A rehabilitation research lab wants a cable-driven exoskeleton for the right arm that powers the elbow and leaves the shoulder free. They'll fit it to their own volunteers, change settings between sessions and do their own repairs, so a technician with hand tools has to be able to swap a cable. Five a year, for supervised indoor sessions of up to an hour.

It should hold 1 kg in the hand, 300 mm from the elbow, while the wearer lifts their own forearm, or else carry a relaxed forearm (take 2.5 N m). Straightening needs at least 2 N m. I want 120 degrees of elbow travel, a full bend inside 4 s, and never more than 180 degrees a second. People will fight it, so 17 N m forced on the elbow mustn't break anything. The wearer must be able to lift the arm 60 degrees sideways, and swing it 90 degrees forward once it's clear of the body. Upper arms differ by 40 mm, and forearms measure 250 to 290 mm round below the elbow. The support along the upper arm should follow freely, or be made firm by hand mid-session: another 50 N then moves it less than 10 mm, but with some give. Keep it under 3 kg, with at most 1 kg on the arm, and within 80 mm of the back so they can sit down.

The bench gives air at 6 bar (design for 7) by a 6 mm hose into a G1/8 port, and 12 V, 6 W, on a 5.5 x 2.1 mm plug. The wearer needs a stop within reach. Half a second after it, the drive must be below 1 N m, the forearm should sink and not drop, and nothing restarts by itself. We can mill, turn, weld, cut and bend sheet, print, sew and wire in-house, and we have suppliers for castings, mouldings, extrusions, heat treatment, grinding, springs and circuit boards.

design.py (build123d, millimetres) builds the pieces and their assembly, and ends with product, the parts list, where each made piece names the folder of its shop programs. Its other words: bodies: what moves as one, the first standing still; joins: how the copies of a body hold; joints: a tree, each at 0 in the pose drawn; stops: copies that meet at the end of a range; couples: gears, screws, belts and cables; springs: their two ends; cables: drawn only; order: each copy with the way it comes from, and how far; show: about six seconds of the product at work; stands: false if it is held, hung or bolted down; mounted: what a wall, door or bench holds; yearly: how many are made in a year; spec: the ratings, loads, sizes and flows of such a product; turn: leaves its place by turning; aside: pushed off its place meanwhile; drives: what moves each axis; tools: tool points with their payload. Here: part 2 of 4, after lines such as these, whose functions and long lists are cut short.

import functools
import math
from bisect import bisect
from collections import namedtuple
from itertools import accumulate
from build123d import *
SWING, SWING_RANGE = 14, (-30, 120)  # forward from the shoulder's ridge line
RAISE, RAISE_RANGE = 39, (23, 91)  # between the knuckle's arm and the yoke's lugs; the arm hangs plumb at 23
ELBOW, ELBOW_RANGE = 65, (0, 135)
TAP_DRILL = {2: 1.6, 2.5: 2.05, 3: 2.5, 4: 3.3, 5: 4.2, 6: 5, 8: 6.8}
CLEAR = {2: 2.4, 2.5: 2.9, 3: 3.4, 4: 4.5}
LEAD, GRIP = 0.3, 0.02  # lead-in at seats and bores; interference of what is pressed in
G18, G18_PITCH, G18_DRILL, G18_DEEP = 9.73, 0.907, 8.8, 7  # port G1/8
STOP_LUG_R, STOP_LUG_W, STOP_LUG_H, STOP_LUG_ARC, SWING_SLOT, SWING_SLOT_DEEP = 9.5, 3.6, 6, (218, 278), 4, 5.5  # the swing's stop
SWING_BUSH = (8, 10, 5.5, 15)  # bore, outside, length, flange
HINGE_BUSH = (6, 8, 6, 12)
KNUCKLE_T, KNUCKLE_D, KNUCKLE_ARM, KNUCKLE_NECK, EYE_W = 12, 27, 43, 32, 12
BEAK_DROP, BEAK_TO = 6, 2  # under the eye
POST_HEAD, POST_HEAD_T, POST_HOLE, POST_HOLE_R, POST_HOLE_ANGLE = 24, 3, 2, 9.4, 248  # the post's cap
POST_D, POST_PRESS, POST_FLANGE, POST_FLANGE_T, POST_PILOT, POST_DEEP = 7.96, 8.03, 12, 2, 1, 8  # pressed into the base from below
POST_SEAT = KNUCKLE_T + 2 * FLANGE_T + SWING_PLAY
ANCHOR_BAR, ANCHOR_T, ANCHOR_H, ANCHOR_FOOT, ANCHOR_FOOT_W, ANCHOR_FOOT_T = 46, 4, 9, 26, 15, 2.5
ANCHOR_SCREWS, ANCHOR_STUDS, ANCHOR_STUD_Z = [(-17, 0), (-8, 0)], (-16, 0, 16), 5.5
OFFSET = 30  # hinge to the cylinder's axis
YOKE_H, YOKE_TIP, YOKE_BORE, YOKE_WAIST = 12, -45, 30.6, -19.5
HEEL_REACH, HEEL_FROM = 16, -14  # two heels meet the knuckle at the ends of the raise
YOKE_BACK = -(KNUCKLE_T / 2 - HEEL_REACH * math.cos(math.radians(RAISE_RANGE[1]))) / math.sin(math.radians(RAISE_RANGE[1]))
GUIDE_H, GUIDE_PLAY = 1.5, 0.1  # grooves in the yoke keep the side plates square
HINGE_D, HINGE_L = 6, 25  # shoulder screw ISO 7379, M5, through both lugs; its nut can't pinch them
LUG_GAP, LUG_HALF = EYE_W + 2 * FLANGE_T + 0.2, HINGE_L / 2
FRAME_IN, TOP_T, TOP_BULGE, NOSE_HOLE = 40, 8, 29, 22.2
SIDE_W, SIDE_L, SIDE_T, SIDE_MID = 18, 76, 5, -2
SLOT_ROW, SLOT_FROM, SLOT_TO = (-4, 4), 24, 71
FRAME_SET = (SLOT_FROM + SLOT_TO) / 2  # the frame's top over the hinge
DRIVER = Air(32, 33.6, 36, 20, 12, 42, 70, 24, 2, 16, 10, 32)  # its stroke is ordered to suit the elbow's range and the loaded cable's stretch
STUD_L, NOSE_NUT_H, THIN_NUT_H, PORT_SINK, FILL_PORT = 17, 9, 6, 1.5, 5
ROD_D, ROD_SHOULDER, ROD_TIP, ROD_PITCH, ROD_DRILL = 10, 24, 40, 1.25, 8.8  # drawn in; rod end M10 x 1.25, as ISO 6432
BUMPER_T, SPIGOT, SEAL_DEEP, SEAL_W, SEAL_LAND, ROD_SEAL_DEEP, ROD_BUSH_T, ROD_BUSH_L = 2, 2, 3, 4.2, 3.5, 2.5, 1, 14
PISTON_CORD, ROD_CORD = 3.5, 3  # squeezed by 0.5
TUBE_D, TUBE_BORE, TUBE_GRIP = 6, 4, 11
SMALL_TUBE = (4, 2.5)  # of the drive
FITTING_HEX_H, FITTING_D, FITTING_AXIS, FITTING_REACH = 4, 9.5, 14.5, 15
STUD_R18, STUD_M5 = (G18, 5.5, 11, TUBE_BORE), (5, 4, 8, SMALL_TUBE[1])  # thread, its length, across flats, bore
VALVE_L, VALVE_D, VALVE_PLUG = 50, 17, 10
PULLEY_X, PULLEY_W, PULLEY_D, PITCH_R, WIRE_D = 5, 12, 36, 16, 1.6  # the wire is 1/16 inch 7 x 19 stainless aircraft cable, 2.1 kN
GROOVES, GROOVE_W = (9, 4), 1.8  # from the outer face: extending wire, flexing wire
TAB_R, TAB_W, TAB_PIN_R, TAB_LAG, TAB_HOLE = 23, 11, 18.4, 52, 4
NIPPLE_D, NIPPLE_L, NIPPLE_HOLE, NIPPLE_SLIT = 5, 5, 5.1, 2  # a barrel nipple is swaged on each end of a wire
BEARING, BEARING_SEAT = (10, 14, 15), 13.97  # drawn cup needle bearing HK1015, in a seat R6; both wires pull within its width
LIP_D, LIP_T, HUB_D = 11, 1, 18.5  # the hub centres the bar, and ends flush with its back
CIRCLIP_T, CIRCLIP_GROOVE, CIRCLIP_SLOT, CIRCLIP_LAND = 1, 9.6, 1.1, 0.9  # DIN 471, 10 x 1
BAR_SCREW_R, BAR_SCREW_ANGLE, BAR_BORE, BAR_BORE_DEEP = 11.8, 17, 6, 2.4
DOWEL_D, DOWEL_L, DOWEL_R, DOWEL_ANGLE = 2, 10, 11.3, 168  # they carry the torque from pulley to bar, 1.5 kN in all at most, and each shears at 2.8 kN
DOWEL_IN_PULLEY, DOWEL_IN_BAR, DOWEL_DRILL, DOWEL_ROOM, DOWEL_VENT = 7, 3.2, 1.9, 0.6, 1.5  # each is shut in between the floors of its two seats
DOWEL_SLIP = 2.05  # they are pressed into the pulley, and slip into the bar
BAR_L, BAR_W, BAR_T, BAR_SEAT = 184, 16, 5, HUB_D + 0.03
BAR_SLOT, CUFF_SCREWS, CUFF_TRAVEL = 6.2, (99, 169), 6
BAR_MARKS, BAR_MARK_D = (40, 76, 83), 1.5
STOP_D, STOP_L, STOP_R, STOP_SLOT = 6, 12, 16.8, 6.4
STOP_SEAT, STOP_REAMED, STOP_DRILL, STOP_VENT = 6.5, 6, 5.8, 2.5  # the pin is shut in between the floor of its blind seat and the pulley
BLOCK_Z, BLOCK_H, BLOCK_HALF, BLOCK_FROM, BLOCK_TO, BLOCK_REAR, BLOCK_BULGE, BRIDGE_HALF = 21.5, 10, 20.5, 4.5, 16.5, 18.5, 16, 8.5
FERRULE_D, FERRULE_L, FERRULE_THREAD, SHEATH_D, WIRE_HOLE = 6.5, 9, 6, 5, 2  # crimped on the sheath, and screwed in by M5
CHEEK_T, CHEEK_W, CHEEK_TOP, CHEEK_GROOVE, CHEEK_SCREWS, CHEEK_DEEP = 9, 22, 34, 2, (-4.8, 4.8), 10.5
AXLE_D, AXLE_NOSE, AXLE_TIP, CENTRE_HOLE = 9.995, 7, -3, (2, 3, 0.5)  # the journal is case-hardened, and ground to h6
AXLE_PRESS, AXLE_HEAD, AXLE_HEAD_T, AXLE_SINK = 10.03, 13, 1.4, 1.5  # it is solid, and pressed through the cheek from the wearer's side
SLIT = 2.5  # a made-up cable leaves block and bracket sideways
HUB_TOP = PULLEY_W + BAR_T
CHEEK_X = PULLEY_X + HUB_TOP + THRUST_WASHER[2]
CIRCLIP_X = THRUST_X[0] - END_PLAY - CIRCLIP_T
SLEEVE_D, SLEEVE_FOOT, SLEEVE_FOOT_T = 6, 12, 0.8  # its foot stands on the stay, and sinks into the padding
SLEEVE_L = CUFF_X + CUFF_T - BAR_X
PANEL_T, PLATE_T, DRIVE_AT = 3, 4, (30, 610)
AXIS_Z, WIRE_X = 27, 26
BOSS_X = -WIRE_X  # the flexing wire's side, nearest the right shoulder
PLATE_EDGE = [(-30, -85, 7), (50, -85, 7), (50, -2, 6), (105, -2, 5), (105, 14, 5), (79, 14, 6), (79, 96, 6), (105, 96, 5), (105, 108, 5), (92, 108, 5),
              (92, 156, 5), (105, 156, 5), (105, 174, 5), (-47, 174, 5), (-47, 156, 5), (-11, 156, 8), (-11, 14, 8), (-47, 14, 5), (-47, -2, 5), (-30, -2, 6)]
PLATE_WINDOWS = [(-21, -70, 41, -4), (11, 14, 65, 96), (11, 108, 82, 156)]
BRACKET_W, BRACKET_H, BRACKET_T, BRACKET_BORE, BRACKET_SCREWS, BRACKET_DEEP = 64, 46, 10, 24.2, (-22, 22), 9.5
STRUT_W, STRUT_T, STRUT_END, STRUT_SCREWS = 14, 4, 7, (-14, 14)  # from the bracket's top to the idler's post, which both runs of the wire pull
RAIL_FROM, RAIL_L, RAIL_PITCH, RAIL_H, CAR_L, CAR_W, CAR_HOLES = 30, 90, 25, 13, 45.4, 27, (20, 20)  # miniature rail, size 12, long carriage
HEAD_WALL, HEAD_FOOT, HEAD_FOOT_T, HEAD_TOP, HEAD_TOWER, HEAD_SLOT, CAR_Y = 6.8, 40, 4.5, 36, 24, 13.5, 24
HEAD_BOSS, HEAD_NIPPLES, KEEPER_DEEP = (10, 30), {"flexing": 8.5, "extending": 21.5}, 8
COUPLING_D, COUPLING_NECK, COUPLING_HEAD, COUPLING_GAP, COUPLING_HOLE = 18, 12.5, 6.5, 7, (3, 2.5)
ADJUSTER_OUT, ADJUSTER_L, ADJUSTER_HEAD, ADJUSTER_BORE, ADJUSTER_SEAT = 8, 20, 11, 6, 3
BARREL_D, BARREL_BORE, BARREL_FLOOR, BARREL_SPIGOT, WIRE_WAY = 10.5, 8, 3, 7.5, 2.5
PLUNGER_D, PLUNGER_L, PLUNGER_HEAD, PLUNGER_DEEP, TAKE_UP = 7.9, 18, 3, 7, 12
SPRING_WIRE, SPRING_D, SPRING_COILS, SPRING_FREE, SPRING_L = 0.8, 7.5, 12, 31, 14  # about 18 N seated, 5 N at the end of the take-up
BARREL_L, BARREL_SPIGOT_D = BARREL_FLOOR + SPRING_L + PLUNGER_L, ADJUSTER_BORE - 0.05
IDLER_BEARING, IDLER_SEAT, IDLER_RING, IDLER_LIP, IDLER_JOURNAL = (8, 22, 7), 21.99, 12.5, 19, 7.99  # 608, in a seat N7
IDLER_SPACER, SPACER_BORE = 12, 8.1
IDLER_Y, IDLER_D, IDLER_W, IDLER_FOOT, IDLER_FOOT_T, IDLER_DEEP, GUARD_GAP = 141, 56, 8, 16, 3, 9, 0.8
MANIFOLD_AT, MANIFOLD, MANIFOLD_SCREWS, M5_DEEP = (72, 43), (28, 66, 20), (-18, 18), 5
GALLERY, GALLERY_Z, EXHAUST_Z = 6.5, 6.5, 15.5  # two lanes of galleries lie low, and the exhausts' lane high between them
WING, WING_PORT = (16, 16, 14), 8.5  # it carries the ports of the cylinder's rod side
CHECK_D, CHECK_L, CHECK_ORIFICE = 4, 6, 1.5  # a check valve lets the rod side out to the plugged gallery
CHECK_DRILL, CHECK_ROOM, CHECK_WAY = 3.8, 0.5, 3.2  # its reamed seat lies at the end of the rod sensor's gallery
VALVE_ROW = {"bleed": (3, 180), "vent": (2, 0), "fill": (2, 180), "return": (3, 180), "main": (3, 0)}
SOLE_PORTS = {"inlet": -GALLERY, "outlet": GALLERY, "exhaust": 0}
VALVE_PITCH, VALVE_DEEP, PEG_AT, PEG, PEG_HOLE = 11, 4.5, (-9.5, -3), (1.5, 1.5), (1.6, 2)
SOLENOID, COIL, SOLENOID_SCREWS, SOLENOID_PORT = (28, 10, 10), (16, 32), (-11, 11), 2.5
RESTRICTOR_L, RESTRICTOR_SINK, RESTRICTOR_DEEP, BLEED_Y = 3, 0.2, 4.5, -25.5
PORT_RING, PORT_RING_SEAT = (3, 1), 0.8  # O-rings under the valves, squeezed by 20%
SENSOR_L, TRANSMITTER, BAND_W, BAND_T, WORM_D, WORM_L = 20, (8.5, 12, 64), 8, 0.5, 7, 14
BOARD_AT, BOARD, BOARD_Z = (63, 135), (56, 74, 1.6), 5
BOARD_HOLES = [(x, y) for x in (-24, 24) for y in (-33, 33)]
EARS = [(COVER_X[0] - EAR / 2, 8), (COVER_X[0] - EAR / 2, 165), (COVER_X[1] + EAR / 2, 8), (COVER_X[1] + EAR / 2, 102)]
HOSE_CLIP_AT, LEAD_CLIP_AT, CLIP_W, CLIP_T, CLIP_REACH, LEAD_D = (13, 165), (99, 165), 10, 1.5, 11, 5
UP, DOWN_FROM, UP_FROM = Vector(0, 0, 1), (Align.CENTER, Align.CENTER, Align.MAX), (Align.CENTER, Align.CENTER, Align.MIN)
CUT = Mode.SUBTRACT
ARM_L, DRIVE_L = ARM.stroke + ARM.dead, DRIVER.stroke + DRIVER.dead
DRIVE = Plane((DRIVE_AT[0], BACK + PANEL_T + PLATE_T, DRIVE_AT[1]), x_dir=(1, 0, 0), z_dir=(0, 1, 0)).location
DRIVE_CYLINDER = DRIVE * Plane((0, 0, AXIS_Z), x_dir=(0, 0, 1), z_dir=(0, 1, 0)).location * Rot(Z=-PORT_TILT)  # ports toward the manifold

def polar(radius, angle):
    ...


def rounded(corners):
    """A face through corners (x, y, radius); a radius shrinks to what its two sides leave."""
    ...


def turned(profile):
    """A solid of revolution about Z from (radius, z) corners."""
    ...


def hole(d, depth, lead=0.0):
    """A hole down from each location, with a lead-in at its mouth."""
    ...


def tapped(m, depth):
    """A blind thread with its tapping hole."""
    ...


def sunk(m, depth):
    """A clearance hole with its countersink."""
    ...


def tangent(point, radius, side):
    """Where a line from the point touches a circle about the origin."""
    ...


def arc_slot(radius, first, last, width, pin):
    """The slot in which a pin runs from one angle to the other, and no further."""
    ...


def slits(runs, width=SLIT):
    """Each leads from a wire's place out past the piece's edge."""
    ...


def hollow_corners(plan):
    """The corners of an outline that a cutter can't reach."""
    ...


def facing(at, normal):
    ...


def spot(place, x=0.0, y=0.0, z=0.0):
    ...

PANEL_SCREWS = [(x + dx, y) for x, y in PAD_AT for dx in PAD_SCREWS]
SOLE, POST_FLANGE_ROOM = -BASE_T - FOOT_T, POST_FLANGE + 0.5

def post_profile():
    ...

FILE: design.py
def make_swing_post():
    """It is solid where it leaves the base."""
    with BuildPart() as post:
        add(turned(post_profile()))
        with Locations(Pos(0, 0, POST_SEAT + POST_PILOT), facing((0, 0, SOLE), -UP)):
            tapped(4, POST_DEEP)
    return post.part


def make_swing_cap():
    with BuildPart() as cap:
        Cylinder(POST_HEAD / 2, POST_HEAD_T, align=UP_FROM)
        chamfer(cap.edges().group_by(Axis.Z)[-1], 0.5)
        with Locations(Rot(X=180)):
            hole(SWING_BUSH[0], POST_PILOT)
            hole(CLEAR[4], POST_HEAD_T)
        with Locations((*polar(POST_HOLE_R, POST_HOLE_ANGLE), POST_HEAD_T)):
            hole(POST_HOLE, POST_HEAD_T)
    return cap.part


def knuckle_plan():
    neck, end = (-KNUCKLE_NECK, EYE_W / 2), -KNUCKLE_ARM - EYE_W
    x, y = tangent(neck, KNUCKLE_D / 2, -1)
    with BuildSketch() as plan:
        with BuildLine():
            FilletPolyline((x, y), neck, (end + 2, neck[1]), radius=20)
            Polyline((end + 2, neck[1]), (end, neck[1]), (end, -neck[1]), (end + 2, -neck[1]))
            FilletPolyline((end + 2, -neck[1]), (neck[0], -neck[1]), (x, -y), radius=20)
            ThreePointArc((x, -y), (KNUCKLE_D / 2, 0), (x, y))
        make_face()
    return plan.sketch


def swing_slot():
    return arc_slot(STOP_LUG_R, STOP_LUG_ARC[0] - SWING_RANGE[1], STOP_LUG_ARC[1] - SWING_RANGE[0], SWING_SLOT, STOP_LUG_W)


def eye_profile():
    """The knuckle from the front, about its hinge. The hanging arm's lower heel lies flat on the beak."""
    r, far, low = KNUCKLE_T / 2, KNUCKLE_ARM + KNUCKLE_D, -KNUCKLE_T / 2 - BEAK_DROP
    root, tip = (Vector(YOKE_BACK, -z).rotate(Axis.Z, -RAISE_RANGE[0]) for z in (HEEL_REACH - 5, HEEL_REACH - 1))
    touch = tangent((root.X, root.Y), r, -1)
    with BuildSketch() as profile:
        with BuildLine():
            Polyline(touch, root, tip, (tip.X + 1.5, low), (far, low), (far, r), (0, r))
            RadiusArc((0, r), touch, -r)
        make_face()
    return profile.sketch


def beak_plan():
    with BuildSketch() as plan:
        with Locations((BEAK_TO - KNUCKLE_ARM, 0)):
            Rectangle(BEAK_TO + EYE_W, EYE_W, align=(Align.MAX, Align.CENTER))
    return plan.sketch


def make_knuckle():
    hinge = Plane.XZ.location * Pos(-KNUCKLE_ARM, KNUCKLE_T / 2)
    with BuildPart() as knuckle:
        extrude(knuckle_plan(), KNUCKLE_T, dir=UP)
        extrude(beak_plan(), -BEAK_DROP)
        extrude(hinge * eye_profile(), KNUCKLE_D, both=True, mode=Mode.INTERSECT)
        extrude(swing_slot(), SWING_SLOT_DEEP, dir=UP, mode=CUT)
        with Locations(Pos(0, 0, KNUCKLE_T), Rot(X=180)):
            hole(SWING_BUSH[1], KNUCKLE_T, LEAD)
        with Locations(*[facing((-KNUCKLE_ARM, side * EYE_W / 2, KNUCKLE_T / 2), (0, side, 0)) for side in (-1, 1)]):
            hole(HINGE_BUSH[1], EYE_W, LEAD)
    return knuckle.part


def anchor_bar_plan():
    with BuildSketch() as plan:
        Rectangle(ANCHOR_T, ANCHOR_BAR)
    return plan.sketch


def anchor_plan():
    with BuildSketch() as plan:
        add(anchor_bar_plan())
        add(rounded([(0, -ANCHOR_FOOT_W / 2, 0), (0, ANCHOR_FOOT_W / 2, 0), (-ANCHOR_FOOT, ANCHOR_FOOT_W / 2, 5), (-ANCHOR_FOOT, -ANCHOR_FOOT_W / 2, 5)]))
        fillet(hollow_corners(plan), 3.5)
    return plan.sketch


def make_anchor():
    with BuildPart() as anchor:
        extrude(anchor_plan(), ANCHOR_FOOT_T, dir=UP)
        extrude(anchor_bar_plan(), ANCHOR_H)
        with Locations(*[(x, y, ANCHOR_FOOT_T) for x, y in ANCHOR_SCREWS]):
            sunk(3, ANCHOR_FOOT_T)
        with Locations(*[facing((ANCHOR_T / 2, y, ANCHOR_STUD_Z), (1, 0, 0)) for y in ANCHOR_STUDS]):
            hole(2.5, ANCHOR_T)
    return anchor.part


# ================================================================ yoke and frame
SCREW_ROW = [SIDE_MID + x for x in SLOT_ROW]


def yoke_plan():
    half, lug = FRAME_IN / 2 + GUIDE_H, YOKE_H / 2 + 0.5
    flank = [(YOKE_TIP, half, 1), (YOKE_WAIST, half, 3), (-YOKE_H + 2, LUG_HALF, 6), (lug, LUG_HALF, 0)]
    with BuildSketch() as plan:
        add(rounded([(x, -y, r) for x, y, r in flank] + flank[::-1]))
        with Locations((-2 * OFFSET, 0)):
            SlotCenterToCenter(2 * OFFSET, YOKE_BORE, mode=CUT)
    return plan.sketch


def lug_profile():
    with BuildSketch() as profile:
        with Locations((-OFFSET, 0)):
            SlotCenterToCenter(2 * OFFSET, YOKE_H)
    return profile.sketch


def heel_plan():
    with BuildSketch() as plan:
        with Locations((HEEL_FROM, 0)):
            Rectangle(YOKE_BACK - HEEL_FROM, EYE_W, align=(Align.MIN, Align.CENTER))
    return plan.sketch


def make_yoke():
    with BuildPart() as yoke:
        extrude(yoke_plan(), YOKE_H / 2, both=True)
        extrude(Plane.XZ * lug_profile(), FRAME_IN, both=True, mode=Mode.INTERSECT)
        extrude(heel_plan(), HEEL_REACH, both=True)
        with Locations((YOKE_BACK, 0, 0)):
            Box(2 * YOKE_H, LUG_GAP, YOKE_H, align=(Align.MIN, Align.CENTER, Align.CENTER), mode=CUT)
        with Locations(*[(SIDE_MID - OFFSET, side * (FRAME_IN + GUIDE_H) / 2) for side in (-1, 1)]):
            Box(SIDE_W + GUIDE_PLAY, GUIDE_H, YOKE_H, mode=CUT)
        with Locations(facing((0, -LUG_HALF, 0), (0, -1, 0))):
            hole(HINGE_D, HINGE_L, LEAD)
        with Locations(*[facing((x - OFFSET, side * FRAME_IN / 2, 0), (0, side, 0)) for x in SCREW_ROW for side in (-1, 1)]):
            hole(3, FRAME_IN / 2)
    return yoke.part


def top_plan():
    with BuildSketch() as plan:
        with Locations((SIDE_MID, 0)):
            Rectangle(SIDE_W, FRAME_IN)
        Circle(TOP_BULGE / 2)
        fillet(hollow_corners(plan), 4.5)
    return plan.sketch


def make_top_plate():
    with BuildPart() as plate:
        extrude(top_plan(), -TOP_T, dir=UP)
        with Locations(Location(), Pos(0, 0, -TOP_T) * Rot(X=180)):
            hole(NOSE_HOLE, TOP_T, LEAD)
        with Locations(*[facing((x, side * FRAME_IN / 2, -TOP_T / 2), (0, side, 0)) for x in SCREW_ROW for side in (-1, 1)]):
            hole(3, FRAME_IN / 2)
    return plate.part


def side_plan():
    with BuildSketch() as plan:
        with Locations((SIDE_L / 2, 0)):
            RectangleRounded(SIDE_L, SIDE_W, 1)
    return plan.sketch


def side_slots():
    with BuildSketch() as slots:
        with Locations(*[(FRAME_SET, y) for y in SLOT_ROW]):
            SlotOverall(SLOT_TO - SLOT_FROM + 3, CLEAR[3])
    return slots.sketch


def make_side_plate():
    with BuildPart() as plate:
        extrude(side_plan(), SIDE_T)
        extrude(side_slots(), SIDE_T, mode=CUT)
        with Locations(*[(TOP_T / 2, y, SIDE_T) for y in SLOT_ROW]):
            hole(CLEAR[3], SIDE_T)
    return plate.part


# ================================================================ air cylinders and their fittings, bought
def port(air, z):
    """The seat of a G1/8 port, looking out."""
    return Plane((0, air.cap_d / 2 - PORT_SINK, z), x_dir=(0, 0, 1), z_dir=(0, 1, 0)).location


def cut_port(air):
    Cylinder(7, 4, align=UP_FROM, mode=CUT)
    hole(G18, G18_DEEP - 0.5)
    hole(4, air.cap_d / 2 - PORT_SINK)


def seal_at(air):
    return air.nose - 1.5 - SEAL_W


def bush_at(air):
    return seal_at(air) - 1 - ROD_BUSH_L


def make_front_cap(air):
    r, rod, nose, seal, bush = air.cap_d / 2, air.rod / 2, air.nose_d / 2, seal_at(air), bush_at(air)
    with BuildPart() as cap:
        add(turned([(rod + 0.8, -air.cap_l - SPIGOT), (air.bore / 2, -air.cap_l - SPIGOT), (air.bore / 2, -air.cap_l), (r - 1, -air.cap_l), (r, 1 - air.cap_l),
                    (r, -0.6), (r - 0.6, 0), (nose, 0), (nose, air.nose - 0.9), (nose - 0.9, air.nose), (rod + 0.3, air.nose), (rod + 0.3, seal + SEAL_W),
                    (rod + ROD_SEAL_DEEP, seal + SEAL_W), (rod + ROD_SEAL_DEEP, seal), (rod + 0.3, seal), (rod + 0.3, bush + ROD_BUSH_L),
                    (rod + ROD_BUSH_T, bush + ROD_BUSH_L), (rod + ROD_BUSH_T, bush), (rod + 0.8, bush)]))
        with Locations(port(air, -air.port)):
            cut_port(air)
    return cap.part


def make_rear_cap(air, stud=False):
    """z = 0 is its rear shoulder."""
    r, nose = air.cap_d / 2, air.nose_d / 2
    with BuildPart() as cap:
        add(turned([(0, 0), (r - 0.6, 0), (r, 0.6), (r, air.cap_l - 1), (r - 1, air.cap_l), (air.bore / 2, air.cap_l), (air.bore / 2, air.cap_l + SPIGOT),
                    (4, air.cap_l + SPIGOT), (4, FILL_PORT - 2), (0, FILL_PORT - 2)]))
        with Locations(port(air, air.port)):
            cut_port(air)
        if stud:
            add(turned([(0, -STUD_L), (nose - 0.9, -STUD_L), (nose, 0.9 - STUD_L), (nose, 0), (0, 0)]))
            with Locations(port(air, FILL_PORT)):
                Cylinder(4, 4, align=UP_FROM, mode=CUT)
                hole(5, 5.5)
                hole(2, r - PORT_SINK)
            with Locations(facing((r, 0, FILL_PORT - 1), (1, 0, 0))):  # the cushion screw's pocket
                hole(5, 3)
    return cap.part


def make_barrel(air):
    return make_ring(air.barrel, air.bore, air.stroke + air.dead - 2 * air.cap_l)


def make_cushion_screw():
    with BuildPart() as screw:
        Cylinder(2.5, 2.6, align=UP_FROM)
        with Locations((0, 0, 2.6)):
            Box(0.8, 5, 2, mode=CUT)
    return screw.part


def make_ring(outside, bore, length):
    with BuildPart() as ring:
        Cylinder(outside / 2, length, align=UP_FROM)
        Cylinder(bore / 2, length, align=UP_FROM, mode=CUT)
    return ring.part


def make_seal(outside, bore, cord):
    """It fills the gap between two diameters, in the middle of its groove."""
    with BuildPart() as seal:
        with Locations((0, 0, SEAL_W / 2)):
            Torus((outside + bore) / 4, cord / 2)
    return seal.part


def make_rod_seal(air):
    return make_seal(air.rod + 2 * ROD_SEAL_DEEP, air.rod, ROD_CORD)


def make_piston_seal(air):
    return make_seal(air.bore, air.bore - 2 * SEAL_DEEP, PISTON_CORD)


def make_rod_bush(air):
    return make_ring(air.rod + 2 * ROD_BUSH_T, air.rod + 0.05, ROD_BUSH_L)


def make_bumper(air):
    return make_ring(air.bore - 3, air.rod + 3, BUMPER_T)


def piston_at(air):
    """The piston's rear and front face when the rod is drawn in."""
    end = air.cap_l + SPIGOT + BUMPER_T
    return end - air.stroke - air.dead, -end - air.stroke


def piston_seals(air):
    rear, front = piston_at(air)
    return rear + SEAL_LAND, front - SEAL_LAND - SEAL_W


def bumpers(air):
    rear, front = piston_at(air)
    return rear - BUMPER_T, front + air.stroke


def make_rod(air):
    (rear, front), r = piston_at(air), air.bore / 2 - 0.1
    root = air.bore / 2 - SEAL_DEEP
    grooves = [point for z in piston_seals(air) for point in ((r, z), (root, z), (root, z + SEAL_W), (r, z + SEAL_W))]
    with BuildPart() as rod:
        add(turned([(0, rear), (r, rear), *grooves, (r, front), (air.rod / 2, front), (air.rod / 2, ROD_SHOULDER), (0, ROD_SHOULDER)]))
        add(turned([(0, ROD_SHOULDER), (ROD_D / 2, ROD_SHOULDER), (ROD_D / 2, ROD_TIP - 0.8), (ROD_D / 2 - 0.8, ROD_TIP), (0, ROD_TIP)]))
        with Locations(*[(side * (air.rod - 0.5), 0, ROD_SHOULDER) for side in (-1, 1)]):  # spanner flats
            Box(air.rod, air.rod, 5, align=DOWN_FROM, mode=CUT)
    return rod.part


def make_fitting_stud(stud=STUD_R18, top=FITTING_HEX_H + 4):
    d, length, across, bore = stud
    with BuildPart() as part:
        with BuildSketch():
            RegularPolygon(across / 2, 6, major_radius=False)
        extrude(amount=FITTING_HEX_H)
        add(turned([(0, -length), (d / 2 - 0.5, -length), (d / 2, 0.5 - length), (d / 2, 0), (0, 0)]))
        Cylinder(3.5, top, align=UP_FROM)
        Cylinder(bore / 2, 4 * top, mode=CUT)
    return part.part


def make_fitting_elbow(tube=TUBE_D, bore=TUBE_BORE):
    """It swivels on the stud; the tube goes in from +x."""
    mouth = facing((FITTING_REACH, 0, FITTING_AXIS), (1, 0, 0))
    with BuildPart() as elbow:
        with Locations((0, 0, FITTING_HEX_H + 2)):
            Cylinder(FITTING_D / 2 - 0.4, FITTING_AXIS - FITTING_HEX_H - 2, align=UP_FROM)
        with Locations(mouth):
            add(turned([(0, -FITTING_REACH - 4.6), (FITTING_D / 2 - 1.2, -FITTING_REACH - 4.6), (FITTING_D / 2, -FITTING_REACH - 3.4), (FITTING_D / 2, -2.5),
                        (4, -2), (4, -1.1), (4.6, -1.1), (4.6, 0), (0, 0)]))
            hole(tube, TUBE_GRIP)
            hole(bore, FITTING_REACH + 2)
        with Locations((0, 0, FITTING_HEX_H + 4)):
            hole(7, 4)
            Cylinder(bore / 2, FITTING_AXIS - FITTING_HEX_H - 4, align=UP_FROM, mode=CUT)
    return elbow.part


def make_small_elbow(stud):
    with BuildPart() as elbow:
        add(make_fitting_stud(stud))
        add(make_fitting_elbow(*SMALL_TUBE))
    return elbow.part


def make_straight_fitting():
    tube, bore = SMALL_TUBE
    with BuildPart() as fitting:
        add(make_fitting_stud(STUD_M5, FITTING_HEX_H))
        with Locations((0, 0, FITTING_REACH)):
            add(turned([(bore / 2, FITTING_HEX_H - FITTING_REACH), (3.9, FITTING_HEX_H - FITTING_REACH), (3.9, -2.5), (3.2, -2), (3.2, -1.1), (3.8, -1.1),
                        (3.8, 0), (bore / 2, 0)]))
            hole(tube, TUBE_GRIP)
    return fitting.part


def make_valve_body():
    """A hand valve in the line; the tubes go in along z, and the knob stands along x."""
    half = [(4.9, VALVE_L / 2), (4.9, VALVE_L / 2 - 1.1), (4, VALVE_L / 2 - 1.1), (4, VALVE_L / 2 - 2), (5.8, VALVE_L / 2 - 2.5), (5.8, 13),
            (VALVE_D / 2 - 1, 12)]
    with BuildPart() as body:
        add(turned([(0, VALVE_L / 2), *half, *[(r, -z) for r, z in half[::-1]], (0, -VALVE_L / 2)]))
        Box(VALVE_D, VALVE_D - 1, 22)
        fillet(body.edges().filter_by(Axis.X).filter_by(lambda e: e.length > VALVE_D - 0.1), 2)
        Cylinder(TUBE_BORE / 2, VALVE_L, mode=CUT)
        with Locations(Pos(0, 0, VALVE_L / 2), Pos(0, 0, -VALVE_L / 2) * Rot(X=180)):
            hole(TUBE_D, TUBE_GRIP)
        with Locations(VALVE_TOP):
            hole(VALVE_PLUG, VALVE_D - 3)
        extrude(VALVE_TOP * arc_slot(6.6, 0, 90, 1.8, 1.6), -1.5, dir=(1, 0, 0), mode=CUT)
    return body.part


VALVE_TOP = Plane((VALVE_D / 2, 0, 0), x_dir=(0, 0, 1), z_dir=(1, 0, 0)).location


def make_valve_knob():
    with BuildPart() as knob:
        with Locations((0, 0, 0.1)):
            Cylinder(8, 4, align=UP_FROM)
            Box(18, 5, 8, align=UP_FROM)
            fillet(knob.edges().filter_by(Axis.Y).group_by(Axis.Z)[-1], 3)
            Cylinder(VALVE_PLUG / 2 - 0.02, VALVE_D - 3, align=DOWN_FROM)
            with Locations((6.6, 0)):  # its lug
                Cylinder(0.8, 1.4, align=DOWN_FROM)
        with Locations(facing((0, 0, -VALVE_D / 2), (1, 0, 0))):
            Cylinder(TUBE_BORE / 2, VALVE_PLUG, mode=CUT)
    return knob.part


def make_fill_plug():
    with BuildPart() as plug:
        add(turned([(0, -4.5), (2, -4.5), (2.5, -4), (2.5, 0), (3.8, 0), (3.8, 13), (2.8, 14), (0, 14)]))
    return plug.part


def make_silencer():
    with BuildPart() as silencer:
        add(make_fitting_stud(STUD_M5, FITTING_HEX_H))
        add(turned([(0, 8.5), (2, 8.5), (2, FITTING_HEX_H), (3.8, FITTING_HEX_H), (3, 10), (0, 10)]))
    return silencer.part


def make_port_plug():
    with BuildPart() as plug:
        add(make_fitting_stud(STUD_M5, FITTING_HEX_H))
        Cylinder(3.5, FITTING_HEX_H, align=UP_FROM)
    return plug.part


def make_nose_nut(air, height):
    return make_nut(air.nose_d, air.nut, height)


# ================================================================ elbow
WIRES = {"extending": (PULLEY_X + GROOVES[0], PITCH_R), "flexing": (PULLEY_X + GROOVES[1], -PITCH_R)}  # where they pass the block
TAB_PIN = polar(TAB_PIN_R, TAB_LAG)
BAR_SCREWS = [polar(BAR_SCREW_R, side * BAR_SCREW_ANGLE) for side in (-1, 1)]
DOWELS = [polar(DOWEL_R, side * DOWEL_ANGLE) for side in (-1, 1)]
BLOCK_END, BLOCK_MID, AXLE_HEAD_ROOM = CHEEK_X + CHEEK_GROOVE, BLOCK_Z + BLOCK_H / 2, AXLE_HEAD + 0.5
BLOCK_SLITS = [((x, y), (x, math.copysign(BLOCK_HALF + SLIT, y))) for x, y in WIRES.values()]


def block_plan():
    with BuildSketch() as plan:
        add(rounded([(x, y, 1.5) for x, y in ((BLOCK_FROM, -BLOCK_HALF), (BLOCK_TO, -BLOCK_HALF), (BLOCK_TO, BLOCK_HALF), (BLOCK_FROM, BLOCK_HALF))]))
        add(rounded([(x, y, 1.5) for x, y in ((BLOCK_FROM, 0), (BLOCK_REAR, 0), (BLOCK_REAR, BLOCK_HALF), (BLOCK_FROM, BLOCK_HALF))]))
        Rectangle(BLOCK_END, BLOCK_BULGE, align=(Align.MIN, Align.CENTER))
        Circle(BLOCK_BULGE / 2)
        with Locations((BLOCK_END, 0)):
            Rectangle(BLOCK_END - BLOCK_TO, 2 * BRIDGE_HALF, align=(Align.MAX, Align.CENTER))
        fillet(hollow_corners(plan), 2.5)
    return plan.sketch


def make_elbow_block():
    with BuildPart() as block:
        extrude(block_plan(), BLOCK_H, dir=UP)
        with Locations((0, 0, BLOCK_H)):
            hole(ROD_D, BLOCK_H)
            with Locations(*WIRES.values()):
                hole(5, BLOCK_H)
        extrude(slits(BLOCK_SLITS), BLOCK_H, mode=CUT)
        with Locations(*[facing((BLOCK_END, y, BLOCK_H / 2), (1, 0, 0)) for y in CHEEK_SCREWS]):
            tapped(4, CHEEK_DEEP)
    return block.part


def cheek_plan():
    with BuildSketch() as plan:
        Circle(CHEEK_W / 2)
        add(rounded([(0, -CHEEK_W / 2, 0), (0, CHEEK_W / 2, 0), (-CHEEK_TOP, CHEEK_W / 2, 2), (-CHEEK_TOP, -CHEEK_W / 2, 2)]))
    return plan.sketch


def cheek_groove():
    with BuildSketch() as groove:
        with Locations((-BLOCK_MID, 0)):
            Rectangle(BLOCK_H + 0.06, 2 * CHEEK_W)
    return groove.sketch


def make_elbow_cheek():
    """z = 0 is its face toward the pulley"""
    with BuildPart() as cheek:
        extrude(cheek_plan(), CHEEK_T, dir=UP)
        extrude(cheek_groove(), CHEEK_GROOVE, mode=CUT)
        with Locations(Rot(X=180)):
            hole(BEARING[0], CHEEK_T, LEAD)
            with Locations((-STOP_R, 0)):
                hole(STOP_D, STOP_REAMED, LEAD)
                hole(STOP_DRILL, STOP_SEAT)
                hole(STOP_VENT, CHEEK_T)
        with Locations((0, 0, CHEEK_T - AXLE_SINK)):
            hole(BEARING[0], LEAD, LEAD)
        with Locations((0, 0, CHEEK_T)):  # all is flush toward the wearer
            hole(AXLE_HEAD_ROOM, AXLE_SINK)
            with Locations(*[(-BLOCK_MID, y) for y in CHEEK_SCREWS]):
                sunk(4, CHEEK_T)
    return cheek.part


def dowel_seat(d, reamed, through):
    """A blind seat down from each location, and the vent in its floor."""
    hole(d, reamed)
    hole(DOWEL_DRILL, reamed + DOWEL_ROOM)
    hole(DOWEL_VENT, through)


def pulley_plan():
    with BuildSketch() as plan:
        Circle(PULLEY_D / 2)
        add(rounded([(0, -TAB_W / 2, 0), (TAB_R, -TAB_W / 2, 2.5), (TAB_R, TAB_W / 2, 2.5), (0, TAB_W / 2, 0)]), rotation=TAB_LAG)
        fillet(hollow_corners(plan), 3.2)
    return plan.sketch


GROOVE_ROOT = 2 * PITCH_R - WIRE_D


TAB_SLIT, TAB_SLIT_DEEP = (TAB_PIN, polar(TAB_R + NIPPLE_SLIT, TAB_LAG)), PULLEY_W - min(GROOVES)
TAB_SEAT_DEEP = TAB_SLIT_DEEP + NIPPLE_L / 2

def make_pulley():
    """z = 0 is its outer face, and the bar leaves along x. Both nipples go into the tab from behind, and the bar shuts them in."""
    with BuildPart() as pulley:
        extrude(pulley_plan(), PULLEY_W, dir=UP)
        Cylinder(HUB_D / 2, HUB_TOP, align=UP_FROM)
        chamfer(pulley.edges().group_by(Axis.Z)[-1], LEAD)
        with Locations(*[(0, 0, z - GROOVE_W / 2) for z in GROOVES]):
            add(make_ring(3 * TAB_R, GROOVE_ROOT, GROOVE_W), mode=CUT)
        with Locations((0, 0, HUB_TOP)):
            hole(BEARING_SEAT, HUB_TOP - LIP_T, LEAD)
            hole(LIP_D, HUB_TOP)
        with Locations((0, 0, PULLEY_W)):
            with Locations(TAB_PIN):
                hole(NIPPLE_HOLE, TAB_SEAT_DEEP)
                hole(TAB_HOLE, PULLEY_W)
            with Locations(*DOWELS):
                dowel_seat(DOWEL_D, DOWEL_IN_PULLEY, PULLEY_W)
        extrude(Plane.XY.offset(PULLEY_W) * slits([TAB_SLIT], NIPPLE_SLIT), -TAB_SLIT_DEEP, mode=CUT)
        with Locations(*[facing(at, -UP) for at in BAR_SCREWS]):
            hole(CLEAR[3], PULLEY_W)
            hole(BAR_BORE, BAR_BORE_DEEP)
    return pulley.part


def bar_plan():
    with BuildSketch() as plan:
        Circle(PULLEY_D / 2)
        add(rounded([(0, -BAR_W / 2, 0), (BAR_L, -BAR_W / 2, 2), (BAR_L, BAR_W / 2, 2), (0, BAR_W / 2, 0)]))
        fillet(hollow_corners(plan), 3.2)
    return plan.sketch


def stop_notch():
    """The stop pin runs in it"""
    return arc_slot(STOP_R, 180 + ELBOW_RANGE[0], 180 + ELBOW_RANGE[1], STOP_SLOT, STOP_D)


def bar_slot():
    with BuildSketch() as slot:
        with Locations(((CUFF_SCREWS[0] + CUFF_SCREWS[1] + CUFF_TRAVEL) / 2, 0)):
            SlotOverall(CUFF_SCREWS[1] + CUFF_TRAVEL - CUFF_SCREWS[0] + SLEEVE_D + 0.04, BAR_SLOT)
    return slot.sketch


def make_forearm_bar():
    """z = 0 is its outer face."""
    with BuildPart() as bar:
        extrude(bar_plan(), BAR_T, dir=UP)
        extrude(stop_notch(), BAR_T, dir=UP, mode=CUT)
        extrude(bar_slot(), BAR_T, mode=CUT)
        with Locations(Rot(X=180)):
            hole(BAR_SEAT, BAR_T, LEAD)
            with Locations(*BAR_SCREWS):
                hole(3, BAR_T)
            with Locations(*DOWELS):
                dowel_seat(DOWEL_SLIP, DOWEL_IN_BAR, BAR_T)
            with Locations(*[(x, 0) for x in BAR_MARKS]):
                hole(BAR_MARK_D, BAR_T)
    return bar.part


AXLE_LAND, AXLE_SHOULDER = CIRCLIP_X - CIRCLIP_LAND, CHEEK_X + CHEEK_T - AXLE_SINK


def axle_profile(stock=0.0):
    """From its nose to its head, with stock on what is ground; z = 0 lies on the rod's axis."""
    nose, journal, seat, end = AXLE_NOSE / 2, AXLE_D / 2 + stock, AXLE_PRESS / 2 + stock, AXLE_SHOULDER + AXLE_HEAD_T
    return [(0, AXLE_TIP), (nose - 1, AXLE_TIP), (nose, AXLE_TIP + 2), (nose, AXLE_LAND), (journal - LEAD - stock, AXLE_LAND), (journal, AXLE_LAND + LEAD + stock),
            (journal, CHEEK_X), (seat, CHEEK_X + LEAD), (seat, AXLE_SHOULDER), (AXLE_HEAD / 2, AXLE_SHOULDER), (AXLE_HEAD / 2, end), (0, end)]


def make_elbow_axle():
    with BuildPart() as axle:
        add(turned(axle_profile()))
        with Locations((0, 0, CIRCLIP_X)):
            add(make_ring(AXLE_HEAD, CIRCLIP_GROOVE, CIRCLIP_SLOT), mode=CUT)
        with Locations(facing((0, 0, AXLE_TIP), -UP), Pos(0, 0, AXLE_SHOULDER + AXLE_HEAD_T)):
            hole(*CENTRE_HOLE)
    return axle.part


SLEEVE_BORE = 4.2


def sleeve_profile():
    return [(SLEEVE_BORE / 2, 0), (SLEEVE_FOOT / 2, 0), (SLEEVE_FOOT / 2, SLEEVE_FOOT_T), (SLEEVE_D / 2, SLEEVE_FOOT_T), (SLEEVE_D / 2, SLEEVE_L - 0.1),
            (SLEEVE_D / 2 - 0.1, SLEEVE_L), (SLEEVE_BORE / 2, SLEEVE_L)]


def make_cuff_sleeve():
    with BuildPart() as sleeve:
        add(turned(sleeve_profile()))
    return sleeve.part


def make_wire_nipple():
    """The wire leaves along x."""
    with BuildPart() as nipple:
        Cylinder(NIPPLE_D / 2, NIPPLE_L)
        chamfer(nipple.edges().filter_by(GeomType.CIRCLE), LEAD)
        Cylinder(WIRE_D / 2 + 0.1, NIPPLE_D + 1, rotation=(0, 90, 0), mode=CUT)
    return nipple.part


def make_ferrule():
    """z = 0 is its shoulder."""
    with BuildPart() as ferrule:
        add(turned([(WIRE_HOLE / 2, -FERRULE_THREAD), (2, -FERRULE_THREAD), (2.5, 0.5 - FERRULE_THREAD), (2.5, 0), (FERRULE_D / 2, 0), (FERRULE_D / 2, FERRULE_L),
                    (SHEATH_D / 2, FERRULE_L), (SHEATH_D / 2, 1.5), (WIRE_HOLE / 2, 1.5)]))
    return ferrule.part


# ================================================================ drive on the back
RAIL_SCREWS = [(0, RAIL_FROM + RAIL_L / 2 + (k - 1.5) * RAIL_PITCH) for k in range(4)]
CAR_SCREWS = [(i * CAR_HOLES[0] / 2, CAR_Y + k * CAR_HOLES[1] / 2) for i in (-1, 1) for k in (-1, 1)]
BOARD_SCREWS = [(BOARD_AT[0] + x, BOARD_AT[1] + y) for x, y in BOARD_HOLES]
PLATE_TAPS, CLIP_TAPS = RAIL_SCREWS + BOARD_SCREWS + EARS + PANEL_SCREWS, [HOSE_CLIP_AT, LEAD_CLIP_AT]
BRACKET_SINKS = [(x, BRACKET_T / 2) for x in BRACKET_SCREWS]
MANIFOLD_SINKS = [(MANIFOLD_AT[0], MANIFOLD_AT[1] + y) for y in MANIFOLD_SCREWS]
PLATE_SINKS = [*BRACKET_SINKS, *MANIFOLD_SINKS, (0, IDLER_Y)]
STRUT_SINKS = [*[(x, BRACKET_T / 2) for x in STRUT_SCREWS], (0, IDLER_Y)]
BRACKET_SLITS = [((side * WIRE_X, AXIS_Z), (side * (BRACKET_W / 2 + SLIT), AXIS_Z)) for side in (-1, 1)]


def plate_blank():
    with BuildSketch() as blank:
        add(rounded(PLATE_EDGE))
        for x0, y0, x1, y1 in PLATE_WINDOWS:
            with Locations(((x0 + x1) / 2, (y0 + y1) / 2)):
                RectangleRounded(x1 - x0, y1 - y0, 6, mode=CUT)
    return blank.sketch


def make_drive_plate():
    with BuildPart() as plate:
        extrude(plate_blank(), -PLATE_T, dir=UP)
        with Locations(*PLATE_TAPS):
            hole(3, PLATE_T)
        with Locations(*CLIP_TAPS):
            hole(4, PLATE_T)
        with Locations(*[facing((x, y, -PLATE_T), -UP) for x, y in PLATE_SINKS]):
            sunk(4, PLATE_T)
    return plate.part


def bracket_plan(play=0.0):
    half, top = BRACKET_W / 2 + play, BRACKET_H + play
    return rounded([(-half, 0, 0), (half, 0, 0), (half, top, 10 + play), (-half, top, 10 + play)])


def make_cylinder_bracket():
    """It stands on y = 0, and the cylinder seats on z = BRACKET_T."""
    with BuildPart() as bracket:
        extrude(bracket_plan(), BRACKET_T, dir=UP)
        with Locations((0, AXIS_Z, BRACKET_T)):
            hole(BRACKET_BORE, BRACKET_T, LEAD)
            with Locations((-WIRE_X, 0), (WIRE_X, 0)):
                hole(6, BRACKET_T)
        extrude(slits(BRACKET_SLITS), BRACKET_T, mode=CUT)
        with Locations(*[facing((x, 0, BRACKET_T / 2), (0, -1, 0)) for x in BRACKET_SCREWS],
                       *[facing((x, BRACKET_H, BRACKET_T / 2), (0, 1, 0)) for x in STRUT_SCREWS]):
            tapped(4, BRACKET_DEEP)
    return bracket.part


STRUT_HALF = STRUT_SCREWS[1] + STRUT_END


def strut_blank():
    first, second = BRACKET_T / 2 - STRUT_END, BRACKET_T / 2 + STRUT_END
    flank = [(STRUT_HALF, first, 6), (STRUT_HALF, second - 2, 6), (STRUT_W / 2, second + STRUT_W, 12), (STRUT_W / 2, IDLER_Y + STRUT_END, 6)]
    return rounded(flank + [(-x, y, r) for x, y, r in flank[::-1]])


def make_idler_strut():
    with BuildPart() as strut:
        extrude(strut_blank(), STRUT_T, dir=UP)
        with Locations(*[(x, y, STRUT_T) for x, y in STRUT_SINKS]):
            sunk(4, STRUT_T)
    return strut.part


def make_adjuster():
    """z = 0 is the underside of its head."""
    with BuildPart() as adjuster:
        with BuildSketch():
            RegularPolygon(4.5, 6, major_radius=False)
        extrude(amount=ADJUSTER_HEAD)
        Cylinder(3, ADJUSTER_L, align=DOWN_FROM)
        with Locations((0, 0, ADJUSTER_HEAD)):
            hole(ADJUSTER_BORE, ADJUSTER_HEAD - ADJUSTER_SEAT)
            hole(WIRE_WAY, ADJUSTER_HEAD + ADJUSTER_L)
    return adjuster.part


def spigot_profile(d, length, head):
    """From a spigot's end to the rim of its shoulder at z = 0."""
    return [(d / 2 - LEAD, -length), (d / 2, LEAD - length), (d / 2, 0), (head / 2, 0)]


def make_spring_barrel():
    """Its spigot is bonded into the adjuster with retaining compound."""
    with BuildPart() as barrel:
        add(turned([(0, -BARREL_SPIGOT), *spigot_profile(BARREL_SPIGOT_D, BARREL_SPIGOT, BARREL_D), (BARREL_D / 2, BARREL_L), (0, BARREL_L)]))
        with Locations((0, 0, BARREL_L)):
            hole(BARREL_BORE, BARREL_L - BARREL_FLOOR, LEAD)
            hole(WIRE_WAY, BARREL_L + BARREL_SPIGOT)
    return barrel.part


def make_plunger():
    with BuildPart() as plunger:
        add(turned([(0, -PLUNGER_L), *spigot_profile(PLUNGER_D, PLUNGER_L, BARREL_D), (BARREL_D / 2, PLUNGER_HEAD), (0, PLUNGER_HEAD)]))
        with Locations((0, 0, PLUNGER_HEAD)):
            tapped(5, PLUNGER_DEEP)
            hole(WIRE_WAY, PLUNGER_HEAD + PLUNGER_L)
    return plunger.part


def make_plunger_spring():
    return make_ring(SPRING_D, SPRING_D - 2 * SPRING_WIRE, SPRING_L)


COUPLING_L = ROD_TIP - ROD_SHOULDER


def make_rod_coupling():
    """It is screwed against the rod's shoulder, at z = 0, with a hook spanner."""
    with BuildPart() as coupling:
        Cylinder(COUPLING_D / 2, COUPLING_L, align=UP_FROM)
        with Locations((0, 0, COUPLING_HEAD)):
            add(make_ring(2 * COUPLING_D, COUPLING_NECK, COUPLING_GAP), mode=CUT)
        with Locations((0, 0, COUPLING_L)):
            hole(ROD_D, COUPLING_L)
        with Locations(facing((COUPLING_D / 2, 0, COUPLING_HEAD / 2), (1, 0, 0))):
            hole(*COUPLING_HOLE)
    return coupling.part


BOSS_TOP, KEEPER_AT = AXIS_Z + NIPPLE_L / 2 + 0.1, (BOSS_X, HEAD_BOSS[1] / 2)
BOSS_SEATS, BOSS_SEAT_DEEP, BOSS_SLIT_DEEP = [(BOSS_X, y) for y in HEAD_NIPPLES.values()], NIPPLE_L + 0.1, NIPPLE_L / 2 + WIRE_D
BOSS_SLITS = [(seat, (BOSS_X, y)) for seat, y in zip(BOSS_SEATS, (-NIPPLE_SLIT, HEAD_BOSS[1] + NIPPLE_SLIT))]


def crosshead_plan():
    half, wing = CAR_W / 2, BOSS_X - HEAD_BOSS[0] / 2
    return rounded([(half, 0, 2), (half, HEAD_FOOT, 3), (-half, HEAD_FOOT, 3), (-half, HEAD_BOSS[1], 4.5), (wing, HEAD_BOSS[1], 2), (wing, 0, 2)])


def tower_plan():
    with BuildSketch() as plan:
        Rectangle(HEAD_TOWER, HEAD_WALL, align=(Align.CENTER, Align.MIN))
    return plan.sketch


def boss_plan():
    with BuildSketch() as plan:
        with Locations(KEEPER_AT):
            RectangleRounded(*HEAD_BOSS, 2)
    return plan.sketch


def make_crosshead():
    """The coupling lies in its tower, and each wire's nipple in its boss, under one washer."""
    foot = Plane.XY.offset(RAIL_H)
    with BuildPart() as head:
        extrude(foot * crosshead_plan(), HEAD_FOOT_T, dir=UP)
        extrude(foot * tower_plan(), HEAD_TOP - RAIL_H)
        extrude(foot * boss_plan(), BOSS_TOP - RAIL_H)
        with Locations((0, 0, AXIS_Z - HEAD_SLOT / 2)):
            Box(HEAD_SLOT, 2 * HEAD_WALL, HEAD_TOP, align=UP_FROM, mode=CUT)
        with Locations((0, 0, BOSS_TOP)):
            with Locations(*BOSS_SEATS):
                hole(NIPPLE_HOLE, BOSS_SEAT_DEEP)
            with Locations(KEEPER_AT):
                tapped(3, KEEPER_DEEP)
        extrude(Plane.XY.offset(BOSS_TOP) * slits(BOSS_SLITS, NIPPLE_SLIT), -BOSS_SLIT_DEEP, mode=CUT)
        with Locations(*[(x, y, RAIL_H + HEAD_FOOT_T) for x, y in CAR_SCREWS]):
            hole(CLEAR[3], HEAD_FOOT_T)
    return head.part


def rail_section(play):
    w, n, h = 6 + play, 5 + play, 8
    half = [(w, -play), (w, 0.45 * h), (n, 0.58 * h), (n, 0.68 * h), (w, 0.8 * h), (w, h + play)]
    with BuildSketch(Plane.XZ) as section:
        Polygon(*half, *[(-x, z) for x, z in half[::-1]], align=None)
    return section.sketch


def make_rail():
    with BuildPart() as rail:
        extrude(rail_section(0), RAIL_L / 2, both=True)
        with Locations((0, 0, 8)):
            with GridLocations(1, RAIL_PITCH, 1, len(RAIL_SCREWS)):
                hole(3.5, 8)
                hole(6, 4.5)
    return rail.part


def make_carriage():
    with BuildPart() as carriage:
        with Locations((0, 0, 3)):
            Box(CAR_W, CAR_L - 13, RAIL_H - 3, align=UP_FROM)
            Box(CAR_W - 0.8, CAR_L, RAIL_H - 3.5, align=UP_FROM)
        extrude(rail_section(0.05), CAR_L, both=True, mode=CUT)
        with Locations((0, 0, RAIL_H)):
            with GridLocations(*CAR_HOLES, 2, 2):
                hole(3, 3.5)
    return carriage.part


IDLER_Z = AXIS_Z - IDLER_W / 2
IDLER_TOP = IDLER_Z + IDLER_BEARING[2]


def make_idler():
    """Its bearing goes in from below."""
    with BuildPart() as idler:
        Cylinder(IDLER_D / 2, IDLER_W, align=UP_FROM)
        with Locations((0, 0, (IDLER_W - GROOVE_W) / 2)):
            add(make_ring(2 * IDLER_D, 2 * WIRE_X - WIRE_D, GROOVE_W), mode=CUT)
        with Locations(Rot(X=180)):
            hole(IDLER_SEAT, IDLER_BEARING[2], LEAD)
            hole(IDLER_LIP, IDLER_W)
    return idler.part


def idler_post_profile():
    top = BRACKET_H - 0.2
    return [(0, 0), (IDLER_FOOT / 2, 0), (IDLER_FOOT / 2, IDLER_FOOT_T), (IDLER_RING / 2, IDLER_FOOT_T + 2), (IDLER_RING / 2, IDLER_Z),
            (IDLER_JOURNAL / 2, IDLER_Z), (IDLER_JOURNAL / 2, top - LEAD), (IDLER_JOURNAL / 2 - LEAD, top), (0, top)]


def make_idler_post():
    with BuildPart() as post:
        add(turned(idler_post_profile()))
        with Locations(Rot(X=180), Pos(0, 0, idler_post_profile()[-1][1])):
            tapped(4, IDLER_DEEP)
    return post.part


IDLER_SPACER_L = BRACKET_H - IDLER_TOP


def make_idler_spacer():
    return make_ring(IDLER_SPACER, SPACER_BORE, IDLER_SPACER_L)


VALVE_Y = {name: (k - (len(VALVE_ROW) - 1) / 2) * VALVE_PITCH for k, name in enumerate(VALVE_ROW)}
SEATS = {name: Pos(0, VALVE_Y[name], MANIFOLD[2]) * Rot(Z=turn) for name, (ways, turn) in VALVE_ROW.items()}
VALVE_PORTS = {(name, way): SEATS[name] * Pos(x, 0) for name, (ways, turn) in VALVE_ROW.items() for way, x in list(SOLE_PORTS.items())[:ways]}
# The bleed valve works between its outlet and its exhaust, which are joined at rest; the manifold blanks its inlet
PORT_DEEP = {key: MANIFOLD[2] - (EXHAUST_Z if key[1] == "exhaust" else GALLERY_Z) for key in VALVE_PORTS if key != ("bleed", "inlet")}
VALVE_SCREWS = [(x, y) for y in VALVE_Y.values() for x in SOLENOID_SCREWS]
PEGS = [seat * Pos(PEG_AT) for seat in SEATS.values()]
RESTRICTORS = {**{name: VALVE_PORTS[name, "outlet"] for name in ("fill", "return", "vent")}, "bleed": facing((MANIFOLD[0] / 2, BLEED_Y, EXHAUST_Z), (1, 0, 0))}
# mouth: its lane, height and end, and the last valve that its gallery reaches
END_PORTS = {"cylinder": (-GALLERY, GALLERY_Z, -1, "fill"), "vent": (GALLERY, GALLERY_Z, -1, "vent"), "dump": (0, EXHAUST_Z, -1, "bleed"),
             "supply": (-GALLERY, GALLERY_Z, 1, "main"), "plug": (GALLERY, GALLERY_Z, 1, "fill"), "exhaust": (0, EXHAUST_Z, 1, "return")}
WING_X, WING_Y = -MANIFOLD[0] / 2 - WING_PORT, VALVE_Y["return"]
SIDE_PORTS = {"sensor": (-MANIFOLD[0] / 2, VALVE_Y["bleed"] - 2), "relief": (-MANIFOLD[0] / 2, VALVE_Y["vent"]), "rod sensor": (-MANIFOLD[0] / 2 - WING[0], WING_Y)}
MANIFOLD_PORTS = {**{name: Plane((x, end * MANIFOLD[1] / 2, z), x_dir=(-1, 0, 0), z_dir=(0, end, 0)).location for name, (x, z, end, _) in END_PORTS.items()},
                  **{name: Plane((*at, GALLERY_Z), x_dir=(0, -1, 0), z_dir=(-1, 0, 0)).location for name, at in SIDE_PORTS.items()},
                  "rod relief": facing((WING_X, WING_Y + WING[1] / 2, GALLERY_Z), (0, 1, 0)), "return": Pos(WING_X, WING_Y, WING[2]) * Rot(Z=-90)}
GALLERY_DEEP = {**{name: MANIFOLD[1] / 2 - end * VALVE_Y[last] + 2 for name, (_, _, end, last) in END_PORTS.items()},
                **{name: -x - GALLERY + (2 if name == "rod sensor" else 0) for name, (x, _) in SIDE_PORTS.items()},
                "rod relief": WING[1] / 2, "return": WING[2] - GALLERY_Z}
CHECK_DEEP, CHECK_WAY_DEEP = GALLERY_DEEP["rod sensor"] + CHECK_L, GALLERY - SIDE_PORTS["rod sensor"][0]


def valve_face_plan():
    with BuildSketch() as plan:
        RectangleRounded(*MANIFOLD[:2], 1)
    return plan.sketch


def manifold_plan():
    with BuildSketch() as plan:
        add(valve_face_plan())
        with Locations((0, WING_Y)):
            RectangleRounded(MANIFOLD[0] / 2 + WING[0], WING[1], 1, align=(Align.MAX, Align.CENTER))
        fillet(hollow_corners(plan), 3.2)
    return plan.sketch


def make_manifold():
    """The main valve leads from the supply to the plugged gallery, which feeds the fill and the return valve; main and return valve exhaust to one silencer.
    The cylinder's gallery joins fill valve, sensor and relief valve. From it the vent valve leads to the other silencer, and the bleed valve
    to the dump valve and the bleed restrictor. The wing joins the return valve to the rod side, with its own sensor, relief valve and check valve."""
    with BuildPart() as manifold:
        extrude(valve_face_plan(), MANIFOLD[2])
        extrude(manifold_plan(), WING[2], dir=UP)
        for name, place in MANIFOLD_PORTS.items():
            with Locations(place):
                hole(TAP_DRILL[5], GALLERY_DEEP[name])
                if name == "supply":
                    hole(G18, G18_DEEP)
                    hole(G18_DRILL, G18_DEEP + 1.5)
                else:
                    hole(5, M5_DEEP)
        with Locations(MANIFOLD_PORTS["rod sensor"]):
            hole(CHECK_D, CHECK_DEEP)
            hole(CHECK_DRILL, CHECK_DEEP + CHECK_ROOM)
            hole(CHECK_WAY, CHECK_WAY_DEEP)
        for key, depth in PORT_DEEP.items():
            with Locations(VALVE_PORTS[key]):
                hole(SOLENOID_PORT, depth)
        with Locations(RESTRICTORS["bleed"]):
            hole(TAP_DRILL[3], MANIFOLD[0] / 2)
        with Locations(*RESTRICTORS.values()):
            hole(3, RESTRICTOR_DEEP)
        with Locations(*PEGS):
            hole(*PEG_HOLE)
        with Locations(*[(x, y, MANIFOLD[2]) for x, y in VALVE_SCREWS]):
            tapped(2, VALVE_DEEP)
        with Locations(*[facing((0, y, 0), -UP) for y in MANIFOLD_SCREWS]):
            tapped(4, BRACKET_DEEP)
    return manifold.part


def make_solenoid_valve(ways):
    """Its leads leave on the outlet's side."""
    ports = list(SOLE_PORTS.values())[:ways]
    with BuildPart() as valve:
        Box(*SOLENOID, align=UP_FROM)
        Box(COIL[0], SOLENOID[1], COIL[1], align=UP_FROM)
        fillet(valve.edges().filter_by(Axis.Y).group_by(Axis.Z)[-1], 1.5)
        with Locations(PEG_AT):
            Cylinder(PEG[0] / 2, PEG[1], align=DOWN_FROM)
        with Locations((0, 0, 4)):
            Box(2 * GALLERY, 2, 2, mode=CUT)
        with Locations(*[(x, 0, 5) for x in ports]):
            hole(SOLENOID_PORT, 5)
        with Locations(*[(x, 0, PORT_RING_SEAT) for x in ports]):
            hole(PORT_RING[0] + 2 * PORT_RING[1], PORT_RING_SEAT)
        with Locations(*[(x, 0, SOLENOID[2]) for x in SOLENOID_SCREWS]):
            hole(CLEAR[2], SOLENOID[2])
    return valve.part


def make_restrictor(orifice):
    """A grub screw M3 with a calibrated hole; z = 0 is its top."""
    with BuildPart() as restrictor:
        add(make_screw(3, RESTRICTOR_L, [(1.5, 0)], 1.5, RESTRICTOR_L - 1))
        hole(orifice, RESTRICTOR_L)
    return restrictor.part


def make_o_ring(bore, cord):
    with BuildPart() as ring:
        Torus((bore + cord) / 2, cord / 2)
    return ring.part


def make_relief_valve():
    with BuildPart() as valve:
        add(make_fitting_stud(STUD_M5, FITTING_HEX_H))
        add(turned([(0, FITTING_HEX_H), (3.8, FITTING_HEX_H), (3.8, 16), (3, 17), (0, 17)]))
    return valve.part


def make_check_valve():
    """z = 0 is its outlet."""
    with BuildPart() as valve:
        Cylinder((CHECK_D + GRIP) / 2, CHECK_L, align=UP_FROM)
        chamfer(valve.edges().filter_by(GeomType.CIRCLE), LEAD)
        with Locations(Pos(0, 0, CHECK_L), Rot(X=180)):
            hole(CHECK_ORIFICE, CHECK_L / 3)
    return valve.part


def make_p_clip(d):
    """z = 0 is its underside at the screw; the hose or lead runs along y."""
    r, b, end = (d + CLIP_T) / 2, 1 + CLIP_T / 2, -5
    axis, upper = r + CLIP_T / 2, 1.5 * CLIP_T + 0.2
    fall = math.degrees(math.asin((axis - upper - b) / (r + b)))
    bend = CLIP_REACH - polar(r + b, fall)[0]
    with BuildPart() as clip:
        with BuildLine(Plane.XZ) as path:
            Line((end, CLIP_T / 2), (CLIP_REACH, CLIP_T / 2))
            CenterArc((CLIP_REACH, axis), r, -90, 270 + fall)
            CenterArc((bend, upper + b), b, fall, -90 - fall)
            Line((bend, upper), (end, upper))
        with BuildSketch(Plane.YZ.offset(end)):
            with Locations((0, CLIP_T / 2)):
                Rectangle(CLIP_W, CLIP_T)
        sweep(path=path.line)
        Cylinder(2.2, 10, mode=CUT)
        fillet(clip.edges().filter_by(Axis.Z).group_by(Axis.X)[0], 4)
    return clip.part


def make_pressure_sensor():
    with BuildPart() as sensor:
        add(make_fitting_stud(STUD_M5, FITTING_HEX_H))
        add(turned([(0, FITTING_HEX_H), (5.5, FITTING_HEX_H), (5.5, SENSOR_L - 4), (3, SENSOR_L - 3), (3, SENSOR_L), (0, SENSOR_L)]))
    return sensor.part


TRANSMITTER_TOP = DRIVER.barrel / 2 - 1 + TRANSMITTER[0]


def make_position_transmitter():
    """It lies on the barrel, and reads the piston's magnet through it."""
    with BuildPart() as transmitter:
        with Locations((TRANSMITTER_TOP, 0)):
            Box(*TRANSMITTER, align=(Align.MAX, Align.CENTER, Align.CENTER))
        Cylinder(DRIVER.barrel / 2, TRANSMITTER[2], mode=CUT)
    return transmitter.part


def clip_loop(out):
    """A worm-drive clip lies round barrel and transmitter."""
    corner = (TRANSMITTER_TOP, TRANSMITTER[1] / 2)
    x, y = tangent(corner, DRIVER.barrel / 2, 1)
    with BuildSketch() as loop:
        with BuildLine():
            Polyline((x, y), corner, (corner[0], -corner[1]), (x, -y))
            ThreePointArc((x, -y), (-DRIVER.barrel / 2, 0), (x, y))
        make_face()
        if out:
            offset(amount=out)
    return loop.sketch


def make_clip_band():
    with BuildPart() as band:
        extrude(clip_loop(BAND_T), BAND_W / 2, both=True)
        extrude(clip_loop(0), BAND_W / 2, both=True, mode=CUT)
    return band.part


def make_clip_worm():
    with BuildPart() as worm:
        with Locations(facing((-WORM_L / 2, -(DRIVER.barrel + WORM_D) / 2), (-1, 0, 0))):
            Cylinder(WORM_D / 2, WORM_L, align=DOWN_FROM)
            add(key_socket(WORM_D - 1, 4, 4))
        extrude(clip_loop(BAND_T), BAND_W / 2, both=True, mode=CUT)
    return worm.part


MANIFOLD_PLACE = DRIVE * Pos(*MANIFOLD_AT)
PORTS = {name: MANIFOLD_PLACE * place for name, place in MANIFOLD_PORTS.items()}
DRIVE_ELBOWS = [DRIVE_CYLINDER * port(DRIVER, DRIVER.port - DRIVE_L), DRIVE_CYLINDER * port(DRIVER, -DRIVER.port) * Rot(Z=-90)]
ELBOW_MOUTH = facing((FITTING_REACH, 0, FITTING_AXIS), (1, 0, 0))


def make_air_tube(first, second, *bows):
    """From the mouth of one fitting to that of another, in the drive's coordinates."""
    start, end = DRIVE.inverse() * first, DRIVE.inverse() * second
    with BuildPart() as tube:
        with BuildLine() as path:
            Line(spot(start, z=-TUBE_GRIP), spot(start, z=1))
            Bezier(spot(start, z=1), spot(start, z=bows[0]), spot(end, z=bows[1]), spot(end, z=1))
            Line(spot(end, z=1), spot(end, z=-TUBE_GRIP))
        with BuildSketch(Plane(start * Pos(0, 0, -TUBE_GRIP))):
            Circle(SMALL_TUBE[0] / 2)
            Circle(SMALL_TUBE[1] / 2, mode=CUT)
        sweep(path=path.wire())
    return tube.part


def make_drive_tube():
    return make_air_tube(PORTS["cylinder"] * Pos(0, 0, FITTING_REACH), DRIVE_ELBOWS[0] * ELBOW_MOUTH, 40, 40)
